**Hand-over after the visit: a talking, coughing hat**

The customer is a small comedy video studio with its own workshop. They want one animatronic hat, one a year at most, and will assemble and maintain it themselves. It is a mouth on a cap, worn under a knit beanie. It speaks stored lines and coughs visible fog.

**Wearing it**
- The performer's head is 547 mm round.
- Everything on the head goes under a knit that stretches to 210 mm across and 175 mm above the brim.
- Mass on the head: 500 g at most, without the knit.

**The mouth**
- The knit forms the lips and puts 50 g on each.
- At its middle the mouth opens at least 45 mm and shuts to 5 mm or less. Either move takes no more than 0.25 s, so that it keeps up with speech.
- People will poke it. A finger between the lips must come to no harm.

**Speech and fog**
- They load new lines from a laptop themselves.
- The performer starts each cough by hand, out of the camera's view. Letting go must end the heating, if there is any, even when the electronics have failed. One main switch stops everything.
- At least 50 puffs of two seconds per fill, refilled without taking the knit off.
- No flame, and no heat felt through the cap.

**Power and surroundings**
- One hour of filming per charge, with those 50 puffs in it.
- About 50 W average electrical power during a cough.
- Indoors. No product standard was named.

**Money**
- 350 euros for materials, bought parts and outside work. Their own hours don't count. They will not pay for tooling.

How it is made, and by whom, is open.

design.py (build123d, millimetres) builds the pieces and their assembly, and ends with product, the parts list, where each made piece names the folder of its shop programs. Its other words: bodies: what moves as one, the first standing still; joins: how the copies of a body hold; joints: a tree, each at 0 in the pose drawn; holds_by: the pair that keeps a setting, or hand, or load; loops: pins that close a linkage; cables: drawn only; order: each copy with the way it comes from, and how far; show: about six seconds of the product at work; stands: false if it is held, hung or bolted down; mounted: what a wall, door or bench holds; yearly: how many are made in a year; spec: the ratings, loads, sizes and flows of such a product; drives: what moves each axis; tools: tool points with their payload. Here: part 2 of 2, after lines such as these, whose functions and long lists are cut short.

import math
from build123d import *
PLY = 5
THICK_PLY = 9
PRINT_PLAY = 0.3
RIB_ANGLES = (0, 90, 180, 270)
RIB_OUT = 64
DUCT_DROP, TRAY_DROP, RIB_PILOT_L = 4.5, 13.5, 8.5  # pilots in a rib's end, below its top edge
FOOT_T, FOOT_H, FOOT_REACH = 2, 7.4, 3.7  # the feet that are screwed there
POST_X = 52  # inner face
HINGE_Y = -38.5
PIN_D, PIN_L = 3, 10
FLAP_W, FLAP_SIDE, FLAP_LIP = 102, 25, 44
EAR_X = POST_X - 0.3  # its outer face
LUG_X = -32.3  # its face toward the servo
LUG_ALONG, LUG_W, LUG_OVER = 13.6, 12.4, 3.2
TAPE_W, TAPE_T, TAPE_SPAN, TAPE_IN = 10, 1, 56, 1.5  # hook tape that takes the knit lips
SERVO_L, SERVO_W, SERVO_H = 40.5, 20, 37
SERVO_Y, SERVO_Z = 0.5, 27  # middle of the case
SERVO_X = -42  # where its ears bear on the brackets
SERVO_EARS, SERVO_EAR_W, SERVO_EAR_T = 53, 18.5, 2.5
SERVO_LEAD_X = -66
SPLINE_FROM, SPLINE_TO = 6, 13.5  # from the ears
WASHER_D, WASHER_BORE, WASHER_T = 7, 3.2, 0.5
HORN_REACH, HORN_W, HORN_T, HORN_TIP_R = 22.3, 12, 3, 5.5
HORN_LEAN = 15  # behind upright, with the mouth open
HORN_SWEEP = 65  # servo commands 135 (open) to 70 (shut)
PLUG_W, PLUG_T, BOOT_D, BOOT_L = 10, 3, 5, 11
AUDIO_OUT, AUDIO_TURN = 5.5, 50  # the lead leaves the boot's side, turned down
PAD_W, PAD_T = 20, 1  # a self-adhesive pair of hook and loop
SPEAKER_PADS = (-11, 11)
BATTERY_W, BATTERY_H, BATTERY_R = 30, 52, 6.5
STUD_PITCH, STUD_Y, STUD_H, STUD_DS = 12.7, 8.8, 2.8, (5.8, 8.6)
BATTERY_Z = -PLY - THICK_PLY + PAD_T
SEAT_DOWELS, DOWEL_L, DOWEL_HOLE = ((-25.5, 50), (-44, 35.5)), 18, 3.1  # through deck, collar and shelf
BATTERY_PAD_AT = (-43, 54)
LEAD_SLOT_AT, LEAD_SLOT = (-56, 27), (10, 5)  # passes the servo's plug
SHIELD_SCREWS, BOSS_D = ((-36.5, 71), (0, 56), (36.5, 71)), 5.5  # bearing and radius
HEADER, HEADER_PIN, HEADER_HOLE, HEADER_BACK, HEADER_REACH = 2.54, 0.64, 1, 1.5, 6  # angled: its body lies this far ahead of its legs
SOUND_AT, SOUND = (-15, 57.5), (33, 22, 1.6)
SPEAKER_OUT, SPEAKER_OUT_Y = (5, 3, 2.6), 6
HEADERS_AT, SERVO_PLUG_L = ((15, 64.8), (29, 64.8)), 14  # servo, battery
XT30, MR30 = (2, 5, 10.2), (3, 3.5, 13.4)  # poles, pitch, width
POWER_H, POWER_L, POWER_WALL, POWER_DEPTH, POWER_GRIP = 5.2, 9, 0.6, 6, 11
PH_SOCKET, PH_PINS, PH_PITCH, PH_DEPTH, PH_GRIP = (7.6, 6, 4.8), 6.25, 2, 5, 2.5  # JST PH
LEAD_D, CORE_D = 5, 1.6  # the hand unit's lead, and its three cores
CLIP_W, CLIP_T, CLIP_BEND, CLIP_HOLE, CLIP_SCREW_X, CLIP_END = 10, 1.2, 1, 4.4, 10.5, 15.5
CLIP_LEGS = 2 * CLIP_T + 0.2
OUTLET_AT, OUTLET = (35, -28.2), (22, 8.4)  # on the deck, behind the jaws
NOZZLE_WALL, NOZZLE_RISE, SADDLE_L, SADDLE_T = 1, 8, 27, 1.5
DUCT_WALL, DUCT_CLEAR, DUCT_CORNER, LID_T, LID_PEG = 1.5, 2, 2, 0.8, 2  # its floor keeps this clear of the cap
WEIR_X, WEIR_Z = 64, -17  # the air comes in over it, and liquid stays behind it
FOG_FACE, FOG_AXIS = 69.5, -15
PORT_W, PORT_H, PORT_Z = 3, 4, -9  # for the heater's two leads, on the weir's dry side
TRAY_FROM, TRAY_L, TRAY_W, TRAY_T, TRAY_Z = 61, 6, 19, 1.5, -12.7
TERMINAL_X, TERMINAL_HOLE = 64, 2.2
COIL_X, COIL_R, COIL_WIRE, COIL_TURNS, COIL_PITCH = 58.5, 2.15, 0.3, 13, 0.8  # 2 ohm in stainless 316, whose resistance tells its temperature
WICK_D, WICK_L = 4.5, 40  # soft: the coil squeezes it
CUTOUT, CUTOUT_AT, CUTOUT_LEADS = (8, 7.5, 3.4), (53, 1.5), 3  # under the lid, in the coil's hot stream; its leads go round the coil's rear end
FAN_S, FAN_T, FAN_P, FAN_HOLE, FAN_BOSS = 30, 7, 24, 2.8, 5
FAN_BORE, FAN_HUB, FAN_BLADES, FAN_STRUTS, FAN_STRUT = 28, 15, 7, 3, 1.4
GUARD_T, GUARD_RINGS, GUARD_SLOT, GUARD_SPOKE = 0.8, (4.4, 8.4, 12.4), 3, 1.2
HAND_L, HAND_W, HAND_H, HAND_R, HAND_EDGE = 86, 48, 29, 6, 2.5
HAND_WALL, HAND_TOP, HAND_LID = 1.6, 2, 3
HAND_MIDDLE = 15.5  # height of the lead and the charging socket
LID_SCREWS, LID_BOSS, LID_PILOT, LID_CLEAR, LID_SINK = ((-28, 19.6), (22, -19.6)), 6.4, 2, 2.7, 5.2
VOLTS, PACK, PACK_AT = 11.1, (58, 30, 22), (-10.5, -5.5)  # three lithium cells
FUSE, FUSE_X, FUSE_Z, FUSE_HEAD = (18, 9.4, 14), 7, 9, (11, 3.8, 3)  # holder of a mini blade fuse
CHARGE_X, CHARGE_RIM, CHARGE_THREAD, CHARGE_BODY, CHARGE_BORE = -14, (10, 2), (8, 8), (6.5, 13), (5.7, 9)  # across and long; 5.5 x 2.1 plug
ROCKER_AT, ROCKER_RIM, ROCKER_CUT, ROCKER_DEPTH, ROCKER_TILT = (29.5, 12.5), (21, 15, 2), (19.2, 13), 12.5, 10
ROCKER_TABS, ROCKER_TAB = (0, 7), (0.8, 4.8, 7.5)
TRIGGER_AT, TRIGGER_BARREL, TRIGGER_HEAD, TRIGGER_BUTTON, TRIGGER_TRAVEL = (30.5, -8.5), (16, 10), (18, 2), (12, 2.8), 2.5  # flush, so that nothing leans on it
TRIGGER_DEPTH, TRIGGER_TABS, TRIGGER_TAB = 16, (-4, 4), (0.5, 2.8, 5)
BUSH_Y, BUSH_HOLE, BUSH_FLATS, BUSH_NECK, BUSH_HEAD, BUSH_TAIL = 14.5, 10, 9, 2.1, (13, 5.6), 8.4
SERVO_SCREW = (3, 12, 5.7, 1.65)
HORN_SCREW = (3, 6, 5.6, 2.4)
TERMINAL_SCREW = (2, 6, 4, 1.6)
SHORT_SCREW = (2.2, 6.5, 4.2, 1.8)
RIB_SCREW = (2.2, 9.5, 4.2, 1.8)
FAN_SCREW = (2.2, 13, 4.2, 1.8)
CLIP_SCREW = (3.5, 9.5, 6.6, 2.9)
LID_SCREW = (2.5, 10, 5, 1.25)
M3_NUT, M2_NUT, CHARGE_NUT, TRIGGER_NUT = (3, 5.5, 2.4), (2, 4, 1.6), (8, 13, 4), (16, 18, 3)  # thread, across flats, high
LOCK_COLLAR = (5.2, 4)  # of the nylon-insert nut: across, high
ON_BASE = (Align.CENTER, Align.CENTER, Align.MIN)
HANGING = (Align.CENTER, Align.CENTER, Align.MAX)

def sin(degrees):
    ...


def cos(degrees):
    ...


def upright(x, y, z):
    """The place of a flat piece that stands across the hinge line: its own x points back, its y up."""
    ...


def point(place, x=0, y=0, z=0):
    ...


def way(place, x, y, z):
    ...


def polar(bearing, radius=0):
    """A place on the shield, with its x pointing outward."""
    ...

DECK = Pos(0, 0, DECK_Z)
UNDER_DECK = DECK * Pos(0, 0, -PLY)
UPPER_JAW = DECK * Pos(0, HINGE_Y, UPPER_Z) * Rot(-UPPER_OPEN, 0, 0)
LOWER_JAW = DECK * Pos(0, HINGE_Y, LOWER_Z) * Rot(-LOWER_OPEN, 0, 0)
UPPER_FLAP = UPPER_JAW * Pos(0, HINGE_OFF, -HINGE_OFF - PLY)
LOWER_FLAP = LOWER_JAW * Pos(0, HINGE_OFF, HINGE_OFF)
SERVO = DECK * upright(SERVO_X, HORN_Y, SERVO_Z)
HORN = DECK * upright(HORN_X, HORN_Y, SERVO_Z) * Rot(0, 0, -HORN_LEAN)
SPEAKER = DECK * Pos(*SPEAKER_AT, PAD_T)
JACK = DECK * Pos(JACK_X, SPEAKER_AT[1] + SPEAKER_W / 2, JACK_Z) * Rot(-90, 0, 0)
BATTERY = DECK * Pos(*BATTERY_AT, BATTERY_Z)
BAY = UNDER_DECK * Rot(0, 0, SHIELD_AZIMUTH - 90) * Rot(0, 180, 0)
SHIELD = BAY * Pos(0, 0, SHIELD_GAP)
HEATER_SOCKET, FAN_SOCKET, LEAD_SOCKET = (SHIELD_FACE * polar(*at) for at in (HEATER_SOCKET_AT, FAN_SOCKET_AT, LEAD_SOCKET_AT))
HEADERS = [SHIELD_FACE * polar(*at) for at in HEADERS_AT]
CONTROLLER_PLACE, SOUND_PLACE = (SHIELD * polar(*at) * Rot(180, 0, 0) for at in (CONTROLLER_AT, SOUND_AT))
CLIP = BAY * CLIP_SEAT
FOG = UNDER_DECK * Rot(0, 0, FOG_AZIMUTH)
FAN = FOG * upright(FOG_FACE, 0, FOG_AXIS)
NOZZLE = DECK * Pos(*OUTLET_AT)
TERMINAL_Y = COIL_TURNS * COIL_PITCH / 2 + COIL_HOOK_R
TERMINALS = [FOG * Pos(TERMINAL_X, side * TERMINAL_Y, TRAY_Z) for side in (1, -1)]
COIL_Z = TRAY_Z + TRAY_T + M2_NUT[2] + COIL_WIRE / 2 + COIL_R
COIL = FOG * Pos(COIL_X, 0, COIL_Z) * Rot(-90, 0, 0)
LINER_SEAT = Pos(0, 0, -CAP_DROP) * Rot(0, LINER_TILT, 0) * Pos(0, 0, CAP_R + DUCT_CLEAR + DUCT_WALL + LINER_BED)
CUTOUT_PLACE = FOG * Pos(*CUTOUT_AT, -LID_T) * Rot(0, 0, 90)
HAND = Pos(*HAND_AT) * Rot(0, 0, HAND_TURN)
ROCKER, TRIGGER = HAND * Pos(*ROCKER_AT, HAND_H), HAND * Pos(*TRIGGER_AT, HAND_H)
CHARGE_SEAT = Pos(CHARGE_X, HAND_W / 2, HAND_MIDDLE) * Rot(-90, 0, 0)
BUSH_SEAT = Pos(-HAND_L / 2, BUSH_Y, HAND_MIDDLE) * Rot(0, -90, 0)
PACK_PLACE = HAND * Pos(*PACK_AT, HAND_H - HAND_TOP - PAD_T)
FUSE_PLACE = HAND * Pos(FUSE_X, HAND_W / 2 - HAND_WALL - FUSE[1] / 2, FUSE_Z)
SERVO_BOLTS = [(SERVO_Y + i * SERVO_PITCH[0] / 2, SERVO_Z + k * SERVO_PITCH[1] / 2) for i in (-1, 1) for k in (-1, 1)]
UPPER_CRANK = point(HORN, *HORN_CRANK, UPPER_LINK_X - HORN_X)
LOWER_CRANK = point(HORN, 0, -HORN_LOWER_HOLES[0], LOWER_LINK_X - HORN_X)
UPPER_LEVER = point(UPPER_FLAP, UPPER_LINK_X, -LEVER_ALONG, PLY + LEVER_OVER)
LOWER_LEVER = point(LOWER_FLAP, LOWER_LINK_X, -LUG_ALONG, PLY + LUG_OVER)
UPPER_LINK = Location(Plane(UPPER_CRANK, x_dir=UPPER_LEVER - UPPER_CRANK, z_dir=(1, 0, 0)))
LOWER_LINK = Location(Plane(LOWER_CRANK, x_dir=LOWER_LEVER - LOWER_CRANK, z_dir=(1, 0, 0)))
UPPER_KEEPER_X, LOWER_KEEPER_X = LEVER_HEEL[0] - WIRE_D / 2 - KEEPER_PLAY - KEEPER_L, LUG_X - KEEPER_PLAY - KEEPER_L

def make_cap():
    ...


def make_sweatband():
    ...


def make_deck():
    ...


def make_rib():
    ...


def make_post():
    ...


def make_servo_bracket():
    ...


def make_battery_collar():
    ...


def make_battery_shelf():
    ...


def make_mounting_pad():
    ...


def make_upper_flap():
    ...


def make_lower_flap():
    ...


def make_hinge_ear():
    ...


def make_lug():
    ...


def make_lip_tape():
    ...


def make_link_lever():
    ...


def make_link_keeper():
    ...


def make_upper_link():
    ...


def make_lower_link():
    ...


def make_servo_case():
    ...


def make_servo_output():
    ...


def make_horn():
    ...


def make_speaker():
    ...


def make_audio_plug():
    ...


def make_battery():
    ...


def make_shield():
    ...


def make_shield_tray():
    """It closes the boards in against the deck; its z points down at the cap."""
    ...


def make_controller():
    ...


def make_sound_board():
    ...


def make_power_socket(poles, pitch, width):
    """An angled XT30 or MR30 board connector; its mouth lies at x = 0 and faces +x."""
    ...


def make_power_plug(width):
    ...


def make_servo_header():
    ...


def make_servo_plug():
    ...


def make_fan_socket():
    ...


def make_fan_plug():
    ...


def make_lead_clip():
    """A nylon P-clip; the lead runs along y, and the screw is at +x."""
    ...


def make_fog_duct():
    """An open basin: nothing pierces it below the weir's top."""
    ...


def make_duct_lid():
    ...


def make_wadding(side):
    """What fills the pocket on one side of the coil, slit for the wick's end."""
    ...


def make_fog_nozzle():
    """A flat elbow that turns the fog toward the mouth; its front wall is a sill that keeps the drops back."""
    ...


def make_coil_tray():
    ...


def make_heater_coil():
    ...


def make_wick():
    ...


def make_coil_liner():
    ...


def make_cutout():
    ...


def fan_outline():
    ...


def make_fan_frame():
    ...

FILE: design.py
def make_fan_rotor():
    low, high = FAN_STRUT + 0.2, FAN_T - 0.6
    with BuildPart() as rotor:
        with BuildSketch(Plane.XY.offset(low), mode=Mode.PRIVATE) as blades:
            with PolarLocations(FAN_HUB / 2 - 0.5, FAN_BLADES):
                Rectangle((FAN_BORE - FAN_HUB) / 2, 1.2, align=(Align.MIN, Align.CENTER))
        for section in blades.sketch.faces():
            add(Solid.extrude_linear_with_rotation(section, (0, 0, low), (0, 0, high - low), 40))
        with Locations((0, 0, low)):
            Cylinder(FAN_HUB / 2, high - low, align=ON_BASE)
        Cylinder(1.03, FAN_T - 1.95, align=ON_BASE, mode=Mode.SUBTRACT)
    return rotor.part


def make_fan_guard():
    outline = fan_outline()
    with BuildSketch() as slots:
        for radius in reversed(GUARD_RINGS):
            Circle(radius + GUARD_SLOT / 2)
            Circle(radius - GUARD_SLOT / 2, mode=Mode.SUBTRACT)
        with PolarLocations(0, 2, 45, 180):
            Rectangle(FAN_S, GUARD_SPOKE, mode=Mode.SUBTRACT)
    with BuildPart() as guard:
        extrude(outline, amount=GUARD_T)
        extrude(slots.sketch, amount=GUARD_T, mode=Mode.SUBTRACT)
    return guard.part


# ---------------------------------------------------------------- hand unit


def make_hand_box():
    with BuildPart() as box:
        with BuildSketch(Plane.XY.offset(HAND_LID)):
            RectangleRounded(HAND_L, HAND_W, HAND_R)
        extrude(amount=HAND_H - HAND_LID)
        fillet(box.edges().group_by(Axis.Z)[-1], HAND_EDGE)
        with BuildSketch():
            RectangleRounded(HAND_L - 2 * HAND_WALL, HAND_W - 2 * HAND_WALL, HAND_R - HAND_WALL)
            with Locations(*LID_SCREWS):
                Circle(LID_BOSS / 2, mode=Mode.SUBTRACT)
        extrude(amount=HAND_H - HAND_TOP, mode=Mode.SUBTRACT)
        with Locations(*[Pos(*at, HAND_LID) * Rot(180, 0, 0) for at in LID_SCREWS]):
            Hole(LID_PILOT / 2, LID_SCREW[1] - HAND_LID + 1)
        with BuildSketch(Plane.XY.offset(HAND_H)):
            with Locations(ROCKER_AT):
                Rectangle(ROCKER_CUT[0] + 0.2, ROCKER_CUT[1])
            with Locations(TRIGGER_AT):
                Circle((TRIGGER_BARREL[0] + PRINT_PLAY) / 2)
        extrude(amount=-HAND_TOP, mode=Mode.SUBTRACT)
        with Locations(CHARGE_SEAT):
            Hole((CHARGE_THREAD[0] + PRINT_PLAY) / 2, HAND_WALL)
        with BuildSketch(Plane(BUSH_SEAT)):
            Circle(BUSH_HOLE / 2)
            Rectangle(BUSH_HOLE, BUSH_FLATS, mode=Mode.INTERSECT)
        extrude(amount=-2 * HAND_WALL, mode=Mode.SUBTRACT)
    return box.part


def make_hand_lid():
    with BuildPart() as lid:
        with BuildSketch():
            RectangleRounded(HAND_L, HAND_W, HAND_R)
        extrude(amount=HAND_LID)
        with Locations(*[(x, -y, HAND_LID) for x, y in LID_SCREWS]):
            CounterSinkHole(LID_CLEAR / 2, LID_SINK / 2, counter_sink_angle=90)
    return lid.part


def make_heater_pack():
    with BuildPart() as pack:
        Box(*PACK, align=HANGING)
        fillet(pack.edges().filter_by(Axis.X), 2)
    return pack.part


def make_fuse_holder():
    with BuildPart() as holder:
        Box(*FUSE, align=ON_BASE)
        fillet(holder.edges().filter_by(Axis.Z), 1.5)
        with Locations((0, 1)):
            Box(*FUSE_HEAD, align=HANGING)  # the fuse pulls out toward the lid
    return holder.part


def make_charge_socket():
    with BuildPart() as socket:
        Cylinder(CHARGE_RIM[0] / 2, CHARGE_RIM[1], align=ON_BASE)
        for across, length in (CHARGE_THREAD, CHARGE_BODY):
            Cylinder(across / 2, length, align=HANGING)
        with Locations((0, 0, CHARGE_RIM[1])):
            Hole(CHARGE_BORE[0] / 2, CHARGE_BORE[1])
        Cylinder(1, CHARGE_BORE[1], align=HANGING)  # centre pin
    return socket.part


def make_main_switch():
    (length, width), rim = ROCKER_CUT, ROCKER_RIM[2]
    with BuildPart() as housing:
        Box(*ROCKER_RIM, align=ON_BASE)
        fillet(housing.edges().filter_by(Axis.Z), 1)
        chamfer(housing.faces().sort_by(Axis.Z)[-1].edges(), 0.5)
        Box(length - 0.3, width - 0.3, ROCKER_DEPTH, align=HANGING)
        with BuildSketch(Plane.XZ):  # snap wedges at both ends
            Polygon((length / 2 - 0.2, -0.8), (length / 2 - 0.2, -8), (length / 2 + 0.55, -2.9), align=None)
            mirror(about=Plane.YZ)
        extrude(amount=3, both=True)
        with Locations((0, 0, rim)):  # well for the rocker
            Box(length - 2.3, width - 1.7, 6.6, align=HANGING, mode=Mode.SUBTRACT)
        with Locations(Pos(0, 0, rim / 2) * Rot(90, 0, 0)):
            Cylinder(0.65, width - 0.8, mode=Mode.SUBTRACT)
        with Locations(*[(x, 0, -ROCKER_DEPTH) for x in ROCKER_TABS]):
            Box(*ROCKER_TAB, align=HANGING)
    return housing.part


def make_switch_rocker():
    reach, top = ROCKER_CUT[0] / 2 - 1.3, ROCKER_RIM[2] / 2 + 0.3
    tip = top + reach * sin(ROCKER_TILT) / cos(ROCKER_TILT)
    with BuildPart() as rocker:
        with BuildSketch(Plane.XZ):
            Circle(reach)
            Polygon((0, top), (-reach, tip), (-reach, -2), (reach, -2), (reach, tip), align=None, mode=Mode.INTERSECT)
        extrude(amount=ROCKER_CUT[1] / 2 - 1, both=True)
        Cylinder(0.6, ROCKER_CUT[1] - 0.9, rotation=(90, 0, 0))
    return rocker.part


def make_trigger():
    with BuildPart() as body:
        Cylinder(TRIGGER_HEAD[0] / 2, TRIGGER_HEAD[1], align=ON_BASE)
        chamfer(body.edges().sort_by(Axis.Z)[-1], 0.8)
        Cylinder(TRIGGER_BARREL[0] / 2, TRIGGER_BARREL[1], align=HANGING)
        Cylinder(TRIGGER_BARREL[0] / 2 - 1, TRIGGER_DEPTH, align=HANGING)
        with Locations(*[(x, 0, -TRIGGER_DEPTH) for x in TRIGGER_TABS]):
            Box(*TRIGGER_TAB, align=HANGING)
        with Locations((0, 0, TRIGGER_HEAD[1])):
            Hole(TRIGGER_BUTTON[0] / 2 + 0.1, TRIGGER_BUTTON[1] + TRIGGER_TRAVEL + 0.1)
    return body.part


def make_trigger_button():
    with BuildPart() as button:
        Cylinder(TRIGGER_BUTTON[0] / 2, TRIGGER_BUTTON[1], align=HANGING)
        fillet(button.edges().sort_by(Axis.Z)[-1], 0.25)
    return button.part


def make_lead_bush():
    """A strain relief bushing; the ridges that grip the lead are left off"""
    with BuildPart() as bush:
        Cylinder(BUSH_HOLE / 2 - 0.1, BUSH_NECK, align=HANGING)
        with Locations((0, 0, -BUSH_NECK)):
            Cone(BUSH_HOLE / 2 - 0.9, BUSH_HOLE / 2 + 0.5, BUSH_TAIL - BUSH_NECK, align=HANGING)  # snaps behind the wall
        Box(2 * BUSH_HOLE, BUSH_FLATS - 0.2, 2 * BUSH_TAIL, mode=Mode.INTERSECT)
        with BuildSketch():
            Circle(BUSH_HEAD[0] / 2)
            Rectangle(BUSH_HEAD[0], BUSH_FLATS + 2.4, mode=Mode.INTERSECT)
        extrude(amount=BUSH_HEAD[1])
        fillet(bush.faces().sort_by(Axis.Z)[-1].edges(), 0.8)
        Hole(LEAD_D / 2)
        Box(2 * BUSH_HOLE, 0.3, BUSH_TAIL, align=HANGING, mode=Mode.SUBTRACT)  # split between its halves
    return bush.part


# ---------------------------------------------------------------- standard parts


def make_screw(thread, length, across, high, pointed=False):
    with BuildPart() as screw:
        Cylinder(across / 2, high, align=ON_BASE)
        fillet(screw.edges().group_by(Axis.Z)[-1], 0.6 * high)
        Cylinder(thread / 2, length, align=HANGING)
        chamfer(screw.edges().group_by(Axis.Z)[0], thread * (0.4 if pointed else 0.1))
        with Locations((0, 0, high)):
            with PolarLocations(0, 2, 0, 180):
                Box(thread, thread / 4, high / 2, align=HANGING, mode=Mode.SUBTRACT)
    return screw.part


def make_wood_screw(thread, length, across, high):
    with BuildPart() as screw:
        Cone(thread / 2, across / 2, high, align=HANGING)
        Cylinder(thread / 2, length, align=HANGING)
        chamfer(screw.edges().group_by(Axis.Z)[0], 0.4 * thread)
        with PolarLocations(0, 2, 0, 180):
            Box(thread, thread / 4, high / 2, align=HANGING, mode=Mode.SUBTRACT)
    return screw.part


def make_nut(thread, flats, high):
    with BuildPart() as nut:
        with BuildSketch():
            RegularPolygon(flats / 2, 6, major_radius=False, rotation=30)
            Circle(thread / 2, mode=Mode.SUBTRACT)
        extrude(amount=high)
    return nut.part


def make_lock_nut():
    body = make_nut(*M3_NUT)
    with BuildPart() as nut:
        add(body)
        Cylinder(LOCK_COLLAR[0] / 2, LOCK_COLLAR[1], align=ON_BASE)
        Hole(M3_NUT[0] / 2)
    return nut.part


def make_pin(length):
    with BuildPart() as pin:
        Cylinder(PIN_D / 2, length, align=ON_BASE)
        chamfer(pin.edges().filter_by(GeomType.CIRCLE), 0.3)
    return pin.part


def make_washer():
    with BuildPart() as washer:
        Cylinder(WASHER_D / 2, WASHER_T, align=ON_BASE)
        Hole(WASHER_BORE / 2)
    return washer.part


if __name__ == "__main__":
    rib, post, bracket, pad = make_rib(), make_post(), make_servo_bracket(), make_mounting_pad()
    ear, lug, tape, keeper, washer = make_hinge_ear(), make_lug(), make_lip_tape(), make_link_keeper(), make_washer()
    pin, dowel, header, servo_plug = make_pin(PIN_L), make_pin(DOWEL_L), make_servo_header(), make_servo_plug()
    servo_screw, servo_nut, lid_screw = make_screw(*SERVO_SCREW), make_lock_nut(), make_wood_screw(*LID_SCREW)
    terminal_screw, terminal_nut = make_screw(*TERMINAL_SCREW), make_nut(*M2_NUT)
    short_screw, rib_screw, fan_screw = (make_screw(*size, pointed=True) for size in (SHORT_SCREW, RIB_SCREW, FAN_SCREW))
    flaps, flip = (UPPER_FLAP, LOWER_FLAP), Rot(180, 0, 0)
    hinge_ends = [jaw * Rot(0, side * 90, 0) for jaw in (UPPER_JAW, LOWER_JAW) for side in (-1, 1)]
    assembly = Compound(children=[
        Pos(0, 0, 0) * make_cap(),  # Cap-1
        Pos(0, 0, 0) * make_sweatband(),  # Sweatband-1
        UNDER_DECK * make_deck(),  # Deck-1
        *[UNDER_DECK * Rot(0, 0, angle) * Pos(0, THICK_PLY / 2) * Rot(90, 0, 0) * rib for angle in RIB_ANGLES],  # Rib
        *[DECK * upright(x, HINGE_Y, 0) * post for x in (-POST_X - PLY, POST_X)],  # Post
        DECK * upright(SERVO_X + PLY, SERVO_Y, 0) * Rot(0, 180, 0) * bracket,  # Servo bracket-1
        DECK * upright(SERVO_X, SERVO_Y, 0) * bracket,  # Servo bracket-2
        SERVO * make_servo_case(),  # Servo case-1
        SERVO * Rot(0, 0, -HORN_LEAN) * make_servo_output(),  # Servo output-1
        HORN * make_horn(),  # Horn-1
        HORN * Pos(0, 0, HORN_T) * make_screw(*HORN_SCREW),  # Horn screw-1
        *[DECK * upright(SERVO_X - SERVO_EAR_T, y, z) * flip * servo_screw for y, z in SERVO_BOLTS],  # Servo screw
        *[DECK * upright(SERVO_X + PLY, y, z) * washer for y, z in SERVO_BOLTS],  # Servo washer
        *[DECK * upright(SERVO_X + PLY + WASHER_T, y, z) * servo_nut for y, z in SERVO_BOLTS],  # Servo nut
        UPPER_FLAP * make_upper_flap(),  # Upper flap-1
        LOWER_FLAP * make_lower_flap(),  # Lower flap-1
        *[UPPER_JAW * upright(x, 0, 0) * flip * ear for x in (PLY - EAR_X, EAR_X)],  # Hinge ear
        *[LOWER_JAW * upright(x, 0, 0) * ear for x in (-EAR_X, EAR_X - PLY)],  # Hinge ear
        *[end * Pos(0, 0, POST_X + PLY - PIN_L) * pin for end in hinge_ends],  # Hinge pin
        *[place * upright(LUG_X, -LUG_ALONG, PLY) * lug for place in flaps],  # Lug
        *[place * Pos(0, 0, -TAPE_T) * tape for place in flaps],  # Lip tape
        UPPER_FLAP * make_link_lever(),  # Link lever-1
        UPPER_LINK * make_upper_link(),  # Upper link-1
        LOWER_LINK * make_lower_link(),  # Lower link-1
        *[upright(x, eye.Y, eye.Z) * keeper for x, eye in ((UPPER_KEEPER_X, UPPER_LEVER), (LOWER_KEEPER_X, LOWER_LEVER))],  # Link keeper
        SPEAKER * make_speaker(),  # Speaker-1
        JACK * make_audio_plug(),  # Audio plug-1
        *[SPEAKER * Pos(0, y, -PAD_T) * pad for y in SPEAKER_PADS],  # Mounting pad
        DECK * Pos(*BATTERY_PAD_AT, BATTERY_Z - PAD_T) * pad,  # Mounting pad-3
        BATTERY * make_battery(),  # Battery-1
        UNDER_DECK * Pos(0, 0, -THICK_PLY) * make_battery_collar(),  # Battery collar-1
        UNDER_DECK * Pos(0, 0, -THICK_PLY - PLY) * make_battery_shelf(),  # Battery shelf-1
        *[DECK * Pos(x, y, -DOWEL_L) * dowel for x, y in SEAT_DOWELS],  # Seat dowel
        BAY * make_shield_tray(),  # Shield tray-1
        *[UNDER_DECK * Rot(0, 0, angle) * upright(RIB_OUT + FOOT_T, 0, -TRAY_DROP) * rib_screw for angle in (0, 90)],  # Tray screw
        SHIELD * make_shield(),  # Shield-1
        *[SHIELD * polar(*at) * flip * short_screw for at in SHIELD_SCREWS],  # Shield screw
        CONTROLLER_PLACE * make_controller(),  # Controller-1
        SOUND_PLACE * make_sound_board(),  # Sound board-1
        HEATER_SOCKET * make_power_socket(*XT30),  # Power socket-1
        HEATER_SOCKET * make_power_plug(XT30[2]),  # Power plug-1
        LEAD_SOCKET * make_power_socket(*MR30),  # Lead socket-1
        LEAD_SOCKET * make_power_plug(MR30[2]),  # Lead plug-1
        *[place * header for place in HEADERS],  # Servo header
        *[place * Pos(HEADER_BACK + HEADER, 0) * servo_plug for place in HEADERS],  # Servo plug
        FAN_SOCKET * make_fan_socket(),  # Fan socket-1
        FAN_SOCKET * make_fan_plug(),  # Fan plug-1
        CLIP * make_lead_clip(),  # Lead clip-1
        CLIP * Pos(CLIP_SCREW_X, 0, CLIP_LEGS) * make_screw(*CLIP_SCREW, pointed=True),  # Clip screw-1
        FOG * make_fog_duct(),  # Fog duct-1
        FOG * Pos(0, 0, -LID_T) * make_duct_lid(),  # Duct lid-1
        *[UNDER_DECK * Rot(0, 0, angle) * upright(RIB_OUT + FOOT_T, 0, -DUCT_DROP) * rib_screw for angle in (0, 270)],  # Duct screw
        NOZZLE * make_fog_nozzle(),  # Fog nozzle-1
        FOG * make_wadding(-1),  # Front wadding-1
        FOG * make_wadding(1),  # Rear wadding-1
        FOG * Pos(0, 0, TRAY_Z) * make_coil_tray(),  # Coil tray-1
        FOG * Pos(TERMINAL_X, 0, TRAY_Z + TRAY_T) * short_screw,  # Coil tray screw-1
        *[place * flip * terminal_screw for place in TERMINALS],  # Terminal screw
        *[place * Pos(0, 0, z) * terminal_nut for z in (TRAY_T, TRAY_T + M2_NUT[2] + COIL_WIRE) for place in TERMINALS],  # Terminal nut
        COIL * make_heater_coil(),  # Heater coil-1
        COIL * make_wick(),  # Wick-1
        FOG * LINER_SEAT * make_coil_liner(),  # Coil liner-1
        CUTOUT_PLACE * make_cutout(),  # Thermal cut-out-1
        FAN * make_fan_frame(),  # Fan frame-1
        FAN * make_fan_rotor(),  # Fan rotor-1
        FAN * Pos(0, 0, FAN_T) * make_fan_guard(),  # Fan guard-1
        *[FAN * Pos(side * FAN_P / 2, FAN_P / 2, FAN_T + GUARD_T) * fan_screw for side in (-1, 1)],  # Fan screw
        HAND * make_hand_box(),  # Hand box-1
        HAND * Pos(0, 0, HAND_LID) * flip * make_hand_lid(),  # Hand lid-1
        *[HAND * Pos(x, y) * flip * lid_screw for x, y in LID_SCREWS],  # Lid screw
        PACK_PLACE * pad,  # Mounting pad-4
        PACK_PLACE * make_heater_pack(),  # Heater pack-1
        FUSE_PLACE * make_fuse_holder(),  # Fuse holder-1
        HAND * CHARGE_SEAT * make_charge_socket(),  # Charging socket-1
        HAND * CHARGE_SEAT * Pos(0, 0, -HAND_WALL) * flip * Rot(0, 0, 90) * make_nut(*CHARGE_NUT),  # Charging nut-1
        ROCKER * make_main_switch(),  # Main switch-1
        ROCKER * Pos(0, 0, ROCKER_RIM[2] / 2) * Rot(0, -ROCKER_TILT, 0) * make_switch_rocker(),  # Switch rocker-1
        TRIGGER * make_trigger(),  # Trigger-1
        TRIGGER * Pos(0, 0, TRIGGER_HEAD[1]) * make_trigger_button(),  # Trigger button-1
        TRIGGER * Pos(0, 0, -HAND_TOP) * flip * make_nut(*TRIGGER_NUT),  # Trigger nut-1
        HAND * BUSH_SEAT * make_lead_bush(),  # Lead bush-1
    ])


GREY, BLACK = "#999eb4 paint", "#303030 plastic"
SERVO_NAME = "hobby servo standard 55 g, metal gears, 4.8 to 6 V, 1 N m"
FAN_NAME = "axial fan with brushless motor, 30 x 30 x 7, 12 V 1.2 W, 7 m3/h"
ROCKER_NAME = "snap-in rocker switch, on-off, unmarked, for a hole 19.2 x 13, 10 A"
TRIGGER_NAME = "short panel push button 16 mm, momentary, flush, 10 A"
FLAPS = {1: "Upper flap-1", 2: "Lower flap-1"}
UP, DOWN, RIGHT, LEFT, BACK, FRONT = (0, 0, 1), (0, 0, -1), (1, 0, 0), (-1, 0, 0), (0, 1, 0), (0, -1, 0)
OUTWARD, ASIDE = way(FOG, *RIGHT), way(FOG, *BACK)
SOCKETS = {"Power socket-1": ("Power plug-1", HEATER_SOCKET), "Lead socket-1": ("Lead plug-1", LEAD_SOCKET), "Fan socket-1": ("Fan plug-1", FAN_SOCKET),
           "Servo header-1": ("Servo plug-1", HEADERS[0]), "Servo header-2": ("Servo plug-2", HEADERS[1])}


def made(folder, material, finish, **more):
    return {"folder": folder, "material": material, "finish": finish, **more}


def bought(name, material, finish, grams, **more):
    return {"bought": name, "material": material, "finish": finish, "grams": grams, **more}


def copies(piece, *numbers):
    return [f"{piece}-{n}" for n in numbers]


def put(names, way_in=UP, travel=30):
    return {"put": [names] if isinstance(names, str) else names, "from": way_in, "travel": travel}


def jaw_copies(n):
    return [FLAPS[n], f"Lug-{n}", f"Lip tape-{n}", *copies("Hinge ear", 2 * n - 1, 2 * n)]


def jaw_steps(n, flap, lug):
    """A jaw is glued up on the bench."""
    return [put(FLAPS[n]), put(lug, way(flap, *UP)), put(copies("Hinge ear", 2 * n - 1, 2 * n), way(flap, *BACK)), put(f"Lip tape-{n}", way(flap, *DOWN))]


def cable(diameter, finish, *stations):
    """Each station is a place, a point in it and the cable's direction there."""
    return {"d": diameter, "finish": finish, "through": [["frame", point(place, *at), way(place, *heading).normalized()] for place, at, heading in stations]}


def rim(bearing, radius, depth, heading):
    """A station outside the shield's tray; the heading is outward, toward the front, and down."""
    return BAY * polar(bearing), (radius, 0, depth), heading


def pole(socket, y, heading):
    return socket, (POWER_GRIP, y, POWER_H / 2), heading


def header_pole(n, y):
    return HEADERS[n], (HEADER_BACK + HEADER + SERVO_PLUG_L, y, HEADER / 2), LEFT


def battery_lead(finish, side):
    x, stud = side * STUD_PITCH / 2, STUD_DS[side > 0] / 2
    return cable(1.3, finish,
                 (BATTERY, (x, STUD_Y + stud, BATTERY_H + STUD_H - 1), BACK),
                 (BATTERY, (x, BATTERY_W / 2 + 3, BATTERY_H - 3.5), DOWN),
                 (BATTERY, (8 + side, BATTERY_W / 2 + 2.5, 16), (0.3, 0, -1)),
                 rim(47, 80, 11 - side, BACK),
                 rim(34.5, 88.3 - side * 0.8, 11.4, BACK),
                 header_pole(1, -HEADER * (side > 0)))


def servo_core(finish, k):
    """Down through the deck's slot, and round the battery's collar and the rear rib."""
    off = 1.25 * k
    return cable(1.2, finish,
                 (DECK, (SERVO_LEAD_X, SERVO_Y + SERVO_L / 2 + 1, SERVO_Z + off), BACK),
                 (DECK, (SERVO_LEAD_X + 3, 28 + off, 19), (0.5, 0, -1)),
                 (DECK, (LEAD_SLOT_AT[0], LEAD_SLOT_AT[1] + off, -2), (0.25, 0, -1)),
                 (DECK, (-46, 26.5 + off, -9), (1, -0.1, 0)),
                 (DECK, (-28, 26.5 + off, -8), (1, 0.3, 0)),
                 (DECK, (-13 - off, 44, -10), (0.3, 1, -0.3)),
                 (DECK, (-10 - off, 61, -22), (0.2, 1, -0.7)),
                 rim(43, 74 + off, 22, (0.5, 1, 0)),
                 rim(30, 83 + off, 19, (0.6, 1, -0.3)),
                 rim(20, 89 + off, 13, (0, 1, -0.4)),
                 header_pole(0, k * HEADER))


def fan_lead(finish, side):
    return cable(1, finish,
                 (FAN, (FAN_S / 2, -5 + side * 0.6, 1.5), RIGHT),
                 rim(-42, 77, 22 - side * 0.6, (0.4, -1, 0)),
                 rim(-27, 84, 20.5 - side * 0.6, (0.2, -1, -0.2)),
                 (FAN_SOCKET, (PH_GRIP + 5, 5.5 + side, PH_SOCKET[2] / 2 + 2 - side * 0.6), (0, -1, -0.5)),
                 (FAN_SOCKET, (PH_GRIP, side * PH_PITCH / 2, PH_SOCKET[2] / 2), LEFT))

def lead_core(finish, k):
    """From the plug, round and down into the lead's sheath."""
    return cable(CORE_D, finish,
                 pole(LEAD_SOCKET, k * MR30[1], RIGHT),
                 (LEAD_SOCKET, (POWER_GRIP + 6.8 + 1.6 * k, 1.5 * k - 7.3, POWER_H / 2), FRONT),
                 (CLIP, (-k * CORE_D, -11, CLIP_AXIS + 4.8), (-0.1, 0.3, -1)),
                 (CLIP, (-k * CORE_D, -CLIP_W / 2, CLIP_AXIS), BACK))


def in_hand(finish, *stations):
    return cable(CORE_D, finish, *[(HAND, at, heading) for at, heading in stations])


CLIP_AXIS = CLIP_T + LEAD_D / 2
PORT_X, PORT_RED, PORT_BLACK = FOG_FACE - PORT_W / 2, PORT_Z - PORT_H / 4, PORT_Z + PORT_H / 4
TERMINAL_TIP = TRAY_Z + TERMINAL_SCREW[1]
OVER_WICK = (COIL_Z + WICK_D / 2 - LID_T) / 2  # the cut-out's leads pass midway between wick and lid
CUTOUT_ENDS = [(CUTOUT_PLACE, (CUTOUT[0] / 2 + 1, side * CUTOUT_LEADS / 2, -CUTOUT[2] / 2), RIGHT) for side in (-1, 1)]
PACK_SIDE, BUSH_END = PACK_AT[1] + PACK[1] / 2, BUSH_TAIL - HAND_L / 2
CHARGE_MINUS, CHARGE_PLUS = (CHARGE_X + side * CHARGE_BODY[0] / 2 for side in (-1, 1))
SWITCH_IN, SWITCH_OUT = (ROCKER_AT[0] + x for x in ROCKER_TABS)
TRIGGER_OUT, TRIGGER_IN = (TRIGGER_AT[0] + x for x in TRIGGER_TABS)

product = {
    "name": "Servo animatronic beanie hat",
    "yearly": 1,
    "pieces": {
        "Cap": made("cap", "felt", "#8f7848 felt"),
        "Sweatband": made("sweatband", "fabric", "black fabric"),
        "Deck": made("deck", "plywood", "#e7b16d paint"),
        "Rib": made("rib", "plywood", GREY),
        "Post": made("post", "plywood", GREY),
        "Servo bracket": made("servo_bracket", "plywood", GREY),
        "Upper flap": made("upper_flap", "plywood", GREY),
        "Lower flap": made("lower_flap", "plywood", GREY),
        "Hinge ear": made("hinge_ear", "plywood", GREY),
        "Lug": made("lug", "plywood", GREY),
        "Battery collar": made("battery_collar", "plywood", GREY),
        "Battery shelf": made("battery_shelf", "plywood", GREY),
        "Hand lid": made("hand_lid", "plywood", GREY),
        "Lip tape": made("lip_tape", "fabric", "light grey fabric"),
        "Mounting pad": made("mounting_pad", "fabric", "black fabric"),  # its two halves as one
        "Upper link": made("upper_link", "mild steel S235", "zinc steel"),  # links and lever are hard-drawn paperclip wire, bought galvanised
        "Lower link": made("lower_link", "mild steel S235", "zinc steel"),
        "Link lever": made("link_lever", "mild steel S235", "zinc steel"),
        "Shield": made("shield", "FR4", "green plastic"),
        "Shield tray": made("shield_tray", "PA12", BLACK),
        "Hand box": made("hand_box", "PA12", BLACK),
        "Duct lid": made("duct_lid", "stainless steel 304", "stainless steel"),
        "Fog duct": made("fog_duct", "PA12", BLACK),
        "Fog nozzle": made("fog_nozzle", "PA12", BLACK),
        "Coil tray": made("coil_tray", "PTFE", "white plastic"),
        "Heater coil": made("heater_coil", "stainless steel 316", "stainless steel"),
        "Coil liner": made("coil_liner", "stainless steel 304", "stainless steel"),
        "Fan guard": made("fan_guard", "stainless steel 304", "stainless steel"),
        "Servo case": bought(SERVO_NAME, "PA6-GF30", BLACK, 53.8),
        "Servo output": bought(SERVO_NAME, "brass", "brass", 1.2, threads=[
            {"male": False, "d": 3, "pitch": 0.5, "from": [0, 0, SPLINE_TO], "to": [0, 0, SPLINE_TO - HORN_SCREW[1]]}]),
        "Horn": bought("double servo horn, 25 teeth, 45 long", "PA6", "#999eb4 plastic", 2),
        "Speaker": bought("passive cube loudspeaker 3 W, 4 ohm, with 3.5 mm input", "ABS", BLACK, 55),
        "Audio plug": bought("angled 3.5 mm jack plug with lead", "PVC", BLACK, 3),
        "Battery": bought("NiMH pack of four AA cells, two by two, with snap studs, 4.8 V 2000 mAh", "ABS", BLACK, 110),
        "Heater pack": bought("lithium-ion pack 11.1 V 850 mAh 15 A, with protection board, balancer and thermistor inside", "PVC", "blue plastic", 80),
        "Fuse holder": bought("in-line holder with mini blade fuse 7.5 A", "PA6", BLACK, 4),
        "Main switch": bought(ROCKER_NAME, "PA6", BLACK, 3),
        "Switch rocker": bought(ROCKER_NAME, "PA6", BLACK, 1),
        "Trigger": bought(TRIGGER_NAME, "stainless steel 304", "stainless steel", 10, threads=[
            {"male": True, "d": TRIGGER_BARREL[0], "pitch": 1, "from": [0, 0, 0], "to": [0, 0, -TRIGGER_BARREL[1]]}]),
        "Trigger button": bought(TRIGGER_NAME, "stainless steel 304", "stainless steel", 2.3),
        "Trigger nut": bought("panel nut M16 x 1, 18 across flats", "brass", "nickel", 2, threads=[
            {"male": False, "d": TRIGGER_NUT[0], "pitch": 1, "from": [0, 0, 0], "to": [0, 0, TRIGGER_NUT[2]]}]),
        "Lead bush": bought("strain relief bushing, hole 10 x 9, round cord 5", "PA6", BLACK, 1),
        "Lead clip": bought("nylon P-clip 5 mm, 10 wide, M4, black", "PA6", BLACK, 0.6, flexible=True),
        "Controller": bought("Pro Micro board, ATmega32U4, 5 V, 16 MHz, micro USB", "FR4", "blue plastic", 4),
        "Sound board": bought("sound board module with 3 W amplifier, 16 MB, USB, 5 V", "FR4", "blue plastic", 5),
        "Power socket": bought("XT30 board connector, angled, 15 A", "PA6", "yellow plastic", 1.5),
        "Power plug": bought("XT30 plug, 15 A", "PA6", "yellow plastic", 1),
        "Lead socket": bought("MR30 board connector, angled, 3 poles, 15 A", "PA6", "yellow plastic", 2),
        "Lead plug": bought("MR30 plug, 3 poles, 15 A", "PA6", "yellow plastic", 1.5),
        "Servo header": bought("angled pin header 1x3, 2.54 mm pitch, 3 A", "PBT-GF30", BLACK, 0.2),
        "Servo plug": bought("servo plug, 3 poles, 2.54 mm pitch, 3 A", "PBT-GF30", BLACK, 0.5),
        "Fan socket": bought("JST PH board connector, angled, 2 poles, 2 A", "PA6", "white plastic", 0.2),
        "Fan plug": bought("JST PH plug, 2 poles, 2 A", "PA6", "white plastic", 0.2),
        "Fan frame": bought(FAN_NAME, "PBT-GF30", BLACK, 4),
        "Fan rotor": bought(FAN_NAME, "PBT-GF30", "dark grey plastic", 2.5),
        "Wick": bought("braided glass-fibre wick 4.5 mm", "felt", "white fabric", 0.5),
        "Front wadding": bought("glass-fibre wadding, 3 ml", "felt", "white fabric", 0.4),
        "Rear wadding": bought("glass-fibre wadding, 1.3 ml", "felt", "white fabric", 0.2),
        "Thermal cut-out": bought("one-shot thermal fuse, cut-out at 121 C, 10 A", "PBT-GF30", "white plastic", 0.6),
        "Link keeper": bought("push-on keeper for 1 mm wire", "silicone", "light grey plastic", 0.02),
        "Hinge pin": {"bought": "ISO2338 3x10"},
        "Seat dowel": {"bought": "ISO2338 3x18"},
        "Charging socket": {"bought": "JACK 5.5x2.1"},
        "Charging nut": {"bought": "ISO4035 M8x1"},
        "Servo screw": {"bought": "ISO7380 M3x12", "finish": "blackened steel"},
        "Servo washer": {"bought": "ISO7089 M3", "finish": "blackened steel"},
        "Servo nut": {"bought": "ISO10511 M3", "finish": "blackened steel"},
        "Horn screw": {"bought": "ISO7045 M3x6"},
        "Shield screw": {"bought": "TAPPING 2.2x6.5"},
        "Coil tray screw": {"bought": "TAPPING 2.2x6.5", "material": "stainless steel 304", "finish": "stainless steel"},
        "Tray screw": {"bought": "TAPPING 2.2x9.5"},
        "Duct screw": {"bought": "TAPPING 2.2x9.5"},
        "Fan screw": {"bought": "TAPPING 2.2x13"},
        "Clip screw": {"bought": "TAPPING 3.5x9.5"},
        "Lid screw": {"bought": "WOOD 2.5x10"},
        "Terminal screw": {"bought": "ISO7045 M2x6", "material": "brass", "finish": "brass"},
        "Terminal nut": {"bought": "ISO4032 M2", "material": "brass", "finish": "brass"},
    },
    "bodies": {
        "frame": ["Deck-1"],
        "horn": ["Servo output-1", "Horn-1", "Horn screw-1"],
        "upper jaw": [*jaw_copies(1), "Link lever-1"],
        "lower jaw": jaw_copies(2),
        "upper link": ["Upper link-1", "Link keeper-1"],
        "lower link": ["Lower link-1", "Link keeper-2"],
        "fan": ["Fan rotor-1"],
        "rocker": ["Switch rocker-1"],
        "button": ["Trigger button-1"],
    },
    "joins": [
        ["Sweatband-1", "Cap-1", "sew"],
        *[[rib, other, "glue"] for rib in copies("Rib", 1, 2, 3, 4) for other in ("Deck-1", "Cap-1")],
        *[[piece, "Deck-1", "glue"] for piece in (*copies("Post", 1, 2), *copies("Servo bracket", 1, 2), *copies("Seat dowel", 1, 2),
                                                  *copies("Mounting pad", 1, 2), "Battery collar-1", "Fog nozzle-1")],
        *[[f"{piece}-{n}", FLAPS[n], "glue"] for piece in ("Lug", "Lip tape") for n in (1, 2)],
        *[[f"Hinge ear-{k}", FLAPS[(k + 1) // 2], "glue"] for k in (1, 2, 3, 4)],
        *[[f"Hinge pin-{k}", f"Post-{2 - k % 2}", "press"] for k in (1, 2, 3, 4)],
        ["Link keeper-1", "Upper link-1", "press"],
        ["Link keeper-2", "Lower link-1", "press"],
        *[["Link lever-1", other, "glue"] for other in ("Lug-1", FLAPS[1])],
        *[["Speaker-1", pad, "glue"] for pad in copies("Mounting pad", 1, 2)],  # hook and loop: it pulls off by hand
        *[["Battery shelf-1", other, "glue"] for other in ("Battery collar-1", "Mounting pad-3")],
        *[[pack, f"Mounting pad-{n}", "glue"] for pack, n in (("Battery-1", 3), ("Heater pack-1", 4))],  # hook and loop: they pull off by hand
        *[[piece, "Hand box-1", "glue"] for piece in ("Mounting pad-4", "Fuse holder-1")],
        *[[piece, "Hand box-1", "snap"] for piece in ("Main switch-1", "Lead bush-1")],
        *[[part, "Shield-1", "solder"] for part in ("Controller-1", "Sound board-1", *SOCKETS)],
        # The six plugs are held by their sprung contacts and pull out by hand
        *[[plug, socket, "press"] for socket, (plug, _) in SOCKETS.items()],
        ["Audio plug-1", "Speaker-1", "press"],
        ["Wick-1", "Heater coil-1", "press"],
        # Heat-proof silicone; the lid's bead seals the basin, and peels off for cleaning
        *[[piece, "Fog duct-1", "glue"] for piece in ("Coil liner-1", "Duct lid-1")],
        ["Thermal cut-out-1", "Duct lid-1", "glue"],
    ],
    "joints": [
        {"name": "horn", "type": "hinge", "on": "frame", "moves": "horn", "at": point(HORN), "axis": RIGHT, "range": [0, HORN_SWEEP]},
        {"name": "upper jaw", "type": "hinge", "on": "frame", "moves": "upper jaw", "at": point(UPPER_JAW), "axis": RIGHT},
        {"name": "lower jaw", "type": "hinge", "on": "frame", "moves": "lower jaw", "at": point(LOWER_JAW), "axis": LEFT},
        {"name": "upper link", "type": "hinge", "on": "horn", "moves": "upper link", "at": UPPER_CRANK, "axis": RIGHT},
        {"name": "lower link", "type": "hinge", "on": "horn", "moves": "lower link", "at": LOWER_CRANK, "axis": RIGHT},
        {"name": "fan", "type": "hinge", "on": "frame", "moves": "fan", "at": point(FAN), "axis": OUTWARD},
        {"name": "main switch", "type": "hinge", "on": "frame", "moves": "rocker", "at": point(ROCKER, 0, 0, ROCKER_RIM[2] / 2), "axis": way(ROCKER, *BACK),
         "range": [0, 2 * ROCKER_TILT], "holds_by": ["Switch rocker-1", "Main switch-1"]},
        {"name": "trigger", "type": "slide", "on": "frame", "moves": "button", "at": point(TRIGGER), "axis": DOWN, "range": [0, TRIGGER_TRAVEL],
         "holds_by": ["Trigger button-1", "Trigger-1"]},
    ],
    "loops": [
        {"between": ["upper link", "upper jaw"], "at": UPPER_LEVER, "axis": RIGHT},
        {"between": ["lower link", "lower jaw"], "at": LOWER_LEVER, "axis": RIGHT},
    ],
    "drives": [
        {"joint": "horn", "by": ["Servo case-1", "Servo output-1"], "rated": 0.33, "peak": 1, "speed": 350},
        {"joint": "fan", "by": ["Fan frame-1", "Fan rotor-1"], "rated": 0.0003, "peak": 0.0006, "speed": 60000},
    ],
    "tools": [{"on": FLAPS[n], "at": point(flap, 0, -FLAP_LIP, PLY / 2), "payload_kg": 0.05} for n, flap in ((1, UPPER_FLAP), (2, LOWER_FLAP))],  # the knit lips
    # Rails:
    #   11.1 V, 6 A (6.8 A from a full pack): heater pack, 7.5 A fuse and main switch in the hand unit, then the lead's white core. The main switch stops every drive.
    #   The same behind the trigger, by the red core: the trigger's own contact carries the heater's current, so letting go cuts it whatever the shield does.
    #   5 V, 1 A: step-down converter on the shield, for controller and sound board with its amplifier.
    #   4.8 V, 3 A: battery, its plug, 3 A fuse, and a transistor that is on only while the 11.1 V is; 470 uF.
    # Servo (2.5 A peak, with its own bridge and potentiometer): 4.8 V and the pulse from pin D3, by the three-wire lead.
    # Trigger: pin A1 reads the red core's voltage through a divider, and starts a cough when it comes.
    # Heater (2 ohm, 5.5 A pulsed to 40 W): red core, XT30, one-shot thermal fuse, coil; pin D5 drives the transistor in its return.
    #   Pin A0 reads the current at a shunt. Volts over amps give the coil's temperature at each pulse: the controller holds it under 300 C
    #   (a quarter over its cold resistance), and stops firing when under 10 W keeps it there, which means that the wick is dry.
    # Fan (0.1 A): 11.1 V by the fan pair; it runs whenever the main switch is on, so the coil never heats in still air.
    # Speaker (4 ohm, 3 W): the sound board's amplifier, by the audio lead; the main switch cuts it with the 5 V.
    "cables": [
        battery_lead("red plastic", -1),
        battery_lead("black plastic", 1),
        *[servo_core(finish, k) for finish, k in (("orange plastic", 1), ("red plastic", 0), ("brown plastic", -1))],
        cable(CORE_D, "red rubber",
              pole(HEATER_SOCKET, XT30[1] / 2, RIGHT),
              (HEATER_SOCKET, (POWER_GRIP + 6, 8.5, POWER_H / 2), BACK),
              rim(-43, 80, 11, (-1, 0.8, -0.1)),
              (FOG, (PORT_X + 0.3, FAN_S / 2 + 0.5, PORT_RED), (-0.1, -1, 0)),
              (FOG, (WEIR_X, 11, PORT_RED + 3.2), (-1, 0.1, 1)),
              (FOG, (COIL_X - 1, 12.5, OVER_WICK), LEFT),
              (*CUTOUT_ENDS[1][:2], LEFT)),
        cable(CORE_D, "red rubber",
              CUTOUT_ENDS[0],
              (FOG, (COIL_X, 10.5, OVER_WICK), (1, 0, -0.2)),
              (FOG, (TERMINAL_X - 0.5, TERMINAL_Y, TERMINAL_TIP), (0.2, -1, -1))),
        cable(CORE_D, "black rubber",
              pole(HEATER_SOCKET, -XT30[1] / 2, RIGHT),
              (HEATER_SOCKET, (POWER_GRIP + 7.5, 6, POWER_H / 2 - 1.5), BACK),
              rim(-43, 81, 9, (-1, 0.7, -0.1)),
              (FOG, (PORT_X, FAN_S / 2 + 1, PORT_BLACK), FRONT),
              (FOG, (PORT_X, 1, PORT_BLACK), FRONT),
              (FOG, (TERMINAL_X + 0.8, 0.5 - TERMINAL_Y, TERMINAL_TIP - 0.3), (-1, -1, 0.2))),
        fan_lead("red plastic", 1),
        fan_lead("black plastic", -1),
        *[lead_core(finish, k) for finish, k in (("black rubber", 1), ("red rubber", 0), ("white rubber", -1))],
        cable(LEAD_D, "black rubber",
              (CLIP, (0, -CLIP_W / 2, CLIP_AXIS), BACK),
              (CLIP, (0, CLIP_W / 2, CLIP_AXIS), BACK),
              rim(13.5, 87.5, 52, (0.5, -0.6, 1)),
              (HAND, (-HAND_L / 2 - 24, BUSH_Y - 18.5, HAND_MIDDLE - 1), BACK),
              (HAND * BUSH_SEAT, (0, 0, BUSH_HEAD[1]), DOWN),
              (HAND * BUSH_SEAT, (0, 0, -BUSH_TAIL), DOWN)),
        in_hand("red rubber", ((-8, PACK_SIDE, 12), BACK), ((FUSE_X - FUSE[0] / 2, 16, 12), RIGHT)),  # pack to fuse
        in_hand("red rubber", ((FUSE_X + FUSE[0] / 2, 16, 12), RIGHT), ((SWITCH_IN, 13.5, 12), RIGHT)),  # fuse to main switch
        in_hand("red rubber", ((CHARGE_PLUS, 12, HAND_MIDDLE), RIGHT), ((8, 11.2, 15), RIGHT), ((SWITCH_IN, 11.3, 12), RIGHT)),  # charging, through the fuse
        in_hand("black rubber", ((-26, PACK_SIDE, 19), (1, 0.6, -0.3)), ((CHARGE_MINUS, 12, HAND_MIDDLE + 1), RIGHT)),
        in_hand("black rubber", ((BUSH_END, BUSH_Y, HAND_MIDDLE + 1), RIGHT), ((CHARGE_MINUS, 12.5, HAND_MIDDLE - 0.8), RIGHT)),
        in_hand("white rubber", ((BUSH_END, BUSH_Y + 0.9, HAND_MIDDLE - 0.7), RIGHT), ((-18, 14, 7), (1, 0, -0.3)), ((20, 14, 5.5), RIGHT), ((SWITCH_OUT, 14, 9.5), (1, 0, 0.7))),
        in_hand("red rubber", ((BUSH_END, BUSH_Y - 0.9, HAND_MIDDLE - 0.7), RIGHT), ((-18, 11.5, 7), (1, 0, -0.3)), ((18, 11.3, 6), RIGHT),
                ((TRIGGER_OUT, TRIGGER_AT[1] + 1.4, 9.5), FRONT)),
        in_hand("white rubber", ((SWITCH_OUT, ROCKER_AT[1] - 2.4, 11), FRONT), ((TRIGGER_IN, TRIGGER_AT[1] + 1.4, 10), FRONT)),  # main switch to trigger
        cable(2, "black rubber",
              (JACK * Rot(0, 0, AUDIO_TURN), (BOOT_D / 2, 0, AUDIO_OUT), RIGHT),
              (DECK, (53, 36, 19), (0.6, 0.7, -0.8)),
              rim(-10, 82, -4.5, (-0.1, 0, 1)),
              (SOUND_PLACE, (SOUND[0] / 2, SPEAKER_OUT_Y, HEADER + SOUND[2] + SPEAKER_OUT[2] / 2), LEFT)),
    ],
    "order": [
        put("Deck-1"),
        put([*copies("Rib", 1, 2, 3, 4), *copies("Seat dowel", 1, 2)], DOWN),
        put("Battery collar-1", DOWN),
        put("Battery shelf-1", DOWN),
        put([*copies("Post", 1, 2), "Fog nozzle-1"]),
        {"group": "servo", "steps": [
            put(["Servo case-1", "Servo output-1"]),
            put(copies("Servo bracket", 1, 2), RIGHT),
            put(copies("Servo screw", 1, 2, 3, 4), LEFT),
            put(copies("Servo washer", 1, 2, 3, 4), RIGHT),
            put(copies("Servo nut", 1, 2, 3, 4), RIGHT),
            put("Horn-1", RIGHT),
            put("Horn screw-1", RIGHT),
        ]},
        put("@servo"),
        {"group": "lower jaw", "steps": jaw_steps(2, LOWER_FLAP, "Lug-2")},
        put("@lower jaw", FRONT),
        {"group": "upper lug", "steps": [put("Lug-1"), put("Link lever-1", RIGHT)]},
        {"group": "upper jaw", "steps": jaw_steps(1, UPPER_FLAP, "@upper lug")},
        put("@upper jaw", FRONT),
        put(copies("Hinge pin", 1, 3), LEFT, 12),
        put(copies("Hinge pin", 2, 4), RIGHT, 12),
        {"put": ["Upper link-1"], "path": [[12, 0, 0], [0, 0, 40]]},
        {"put": ["Lower link-1"], "path": [[12, 0, 0], [0, 0, 8], [0, 50, 0], [0, 0, 40]]},
        put(copies("Link keeper", 1, 2), LEFT, 4),
        put(copies("Mounting pad", 1, 2, 3)),
        put(["Speaker-1", "Battery-1"], UP, 60),
        put("Audio plug-1", BACK),
        {"group": "cap", "steps": [put("Cap-1"), put("Sweatband-1", DOWN)]},
        put("@cap", DOWN, 60),
        {"group": "fog generator", "steps": [
            put("Fog duct-1"),
            put(["Coil liner-1", "Front wadding-1", "Rear wadding-1"]),
            {"group": "heater", "steps": [
                put("Coil tray-1"),
                put(copies("Terminal screw", 1, 2), DOWN),
                put(copies("Terminal nut", 1, 2)),
                put("Heater coil-1"),
                put(copies("Terminal nut", 3, 4)),
                put("Wick-1", ASIDE, WICK_L),
            ]},
            put("@heater"),
            put("Coil tray screw-1"),
            {"group": "lid", "steps": [put("Duct lid-1"), put("Thermal cut-out-1", DOWN)]},
            put("@lid"),
            put(["Fan frame-1", "Fan rotor-1"], OUTWARD),
            put("Fan guard-1", OUTWARD),
            put(copies("Fan screw", 1, 2), OUTWARD),
        ]},
        put("@fog generator", OUTWARD, 60),
        put("Duct screw-1", RIGHT),
        put("Duct screw-2", FRONT),
        {"group": "boards", "steps": [put("Shield-1"), put(list(SOCKETS), DOWN), put(["Controller-1", "Sound board-1"])]},
        {"group": "tray", "steps": [put("Shield tray-1"), put("@boards"), put(copies("Shield screw", 1, 2, 3))]},
        put("@tray", way(BAY, *BACK), 60),
        put("Tray screw-1", RIGHT),
        put("Tray screw-2", BACK),
        *[put(plug, way(place, *RIGHT), 10) for plug, place in SOCKETS.values()],
        put("Lead clip-1", way(CLIP, *UP)),
        put("Clip screw-1", way(CLIP, *UP)),
        {"group": "hand unit", "steps": [
            put("Hand box-1"),
            put(["Main switch-1", "Switch rocker-1"]),
            put(["Trigger-1", "Trigger button-1"]),
            put("Charging socket-1", way(HAND, *BACK)),
            put("Lead bush-1", way(HAND, *LEFT)),
            put("Charging nut-1", way(HAND, *FRONT), 12),
            put(["Trigger nut-1", "Mounting pad-4", "Fuse holder-1"], DOWN),
            put("Heater pack-1", DOWN),
            put("Hand lid-1", DOWN),
            put(copies("Lid screw", 1, 2), DOWN),
        ]},
        put("@hand unit", way(HAND, *BACK)),
    ],
    "show": [
        {"move": {"main switch": 2 * ROCKER_TILT}, "seconds": 0.3},
        *[{"move": {"horn": angle, "trigger": TRIGGER_TRAVEL * held, "fan": 360 * turns}, "seconds": seconds} for angle, held, turns, seconds in (
            (HORN_SWEEP, 0, 2, 0.6), (25, 0, 3, 0.3), (60, 0, 4, 0.3), (15, 0, 5, 0.3), (55, 0, 6, 0.3), (30, 0, 7, 0.3), (HORN_SWEEP, 1, 8, 0.3),
            (0, 1, 11, 0.9), (50, 1, 12, 0.3), (0, 1, 14, 0.6), (HORN_SWEEP, 0, 16, 0.6), (0, 0, 18, 0.6))],
        {"move": {"main switch": 0}, "seconds": 0.3},
    ],
    "stands": False,
    "mounted": ["Cap-1"],  # on the wearer's head
    "spec": {
        "grams": 420 + 140,
        "volts": VOLTS,
        "watts": 50,
        "work": [{"drive": "horn", "by": "motor", "out": jaw, "travel": 34, "newtons": 24, "rated": 330} for jaw in ("upper jaw", "lower jaw")],  # N mm: a jaw's weight and the knit's
        # Estimates: glycerin boils off the wick at 290 C without a flame, in puffs of two seconds; 0.7 l/s of air leaves the nozzle some 45 K warmer
        "hot": {"Heater coil-1": 300, "Wick-1": 290, "Coil liner-1": 100, "Duct lid-1": 80},
        "flows": [{"of": "air", "bar": 0.0003, "in": point(FAN, 0, FAN_BORE / 2 - 2, FAN_T - 0.3),
                   "out": point(NOZZLE, 0, -OUTLET[1] / 2, NOZZLE_RISE + NOZZLE_WALL + OUTLET[1] / 2)}],
    },
}
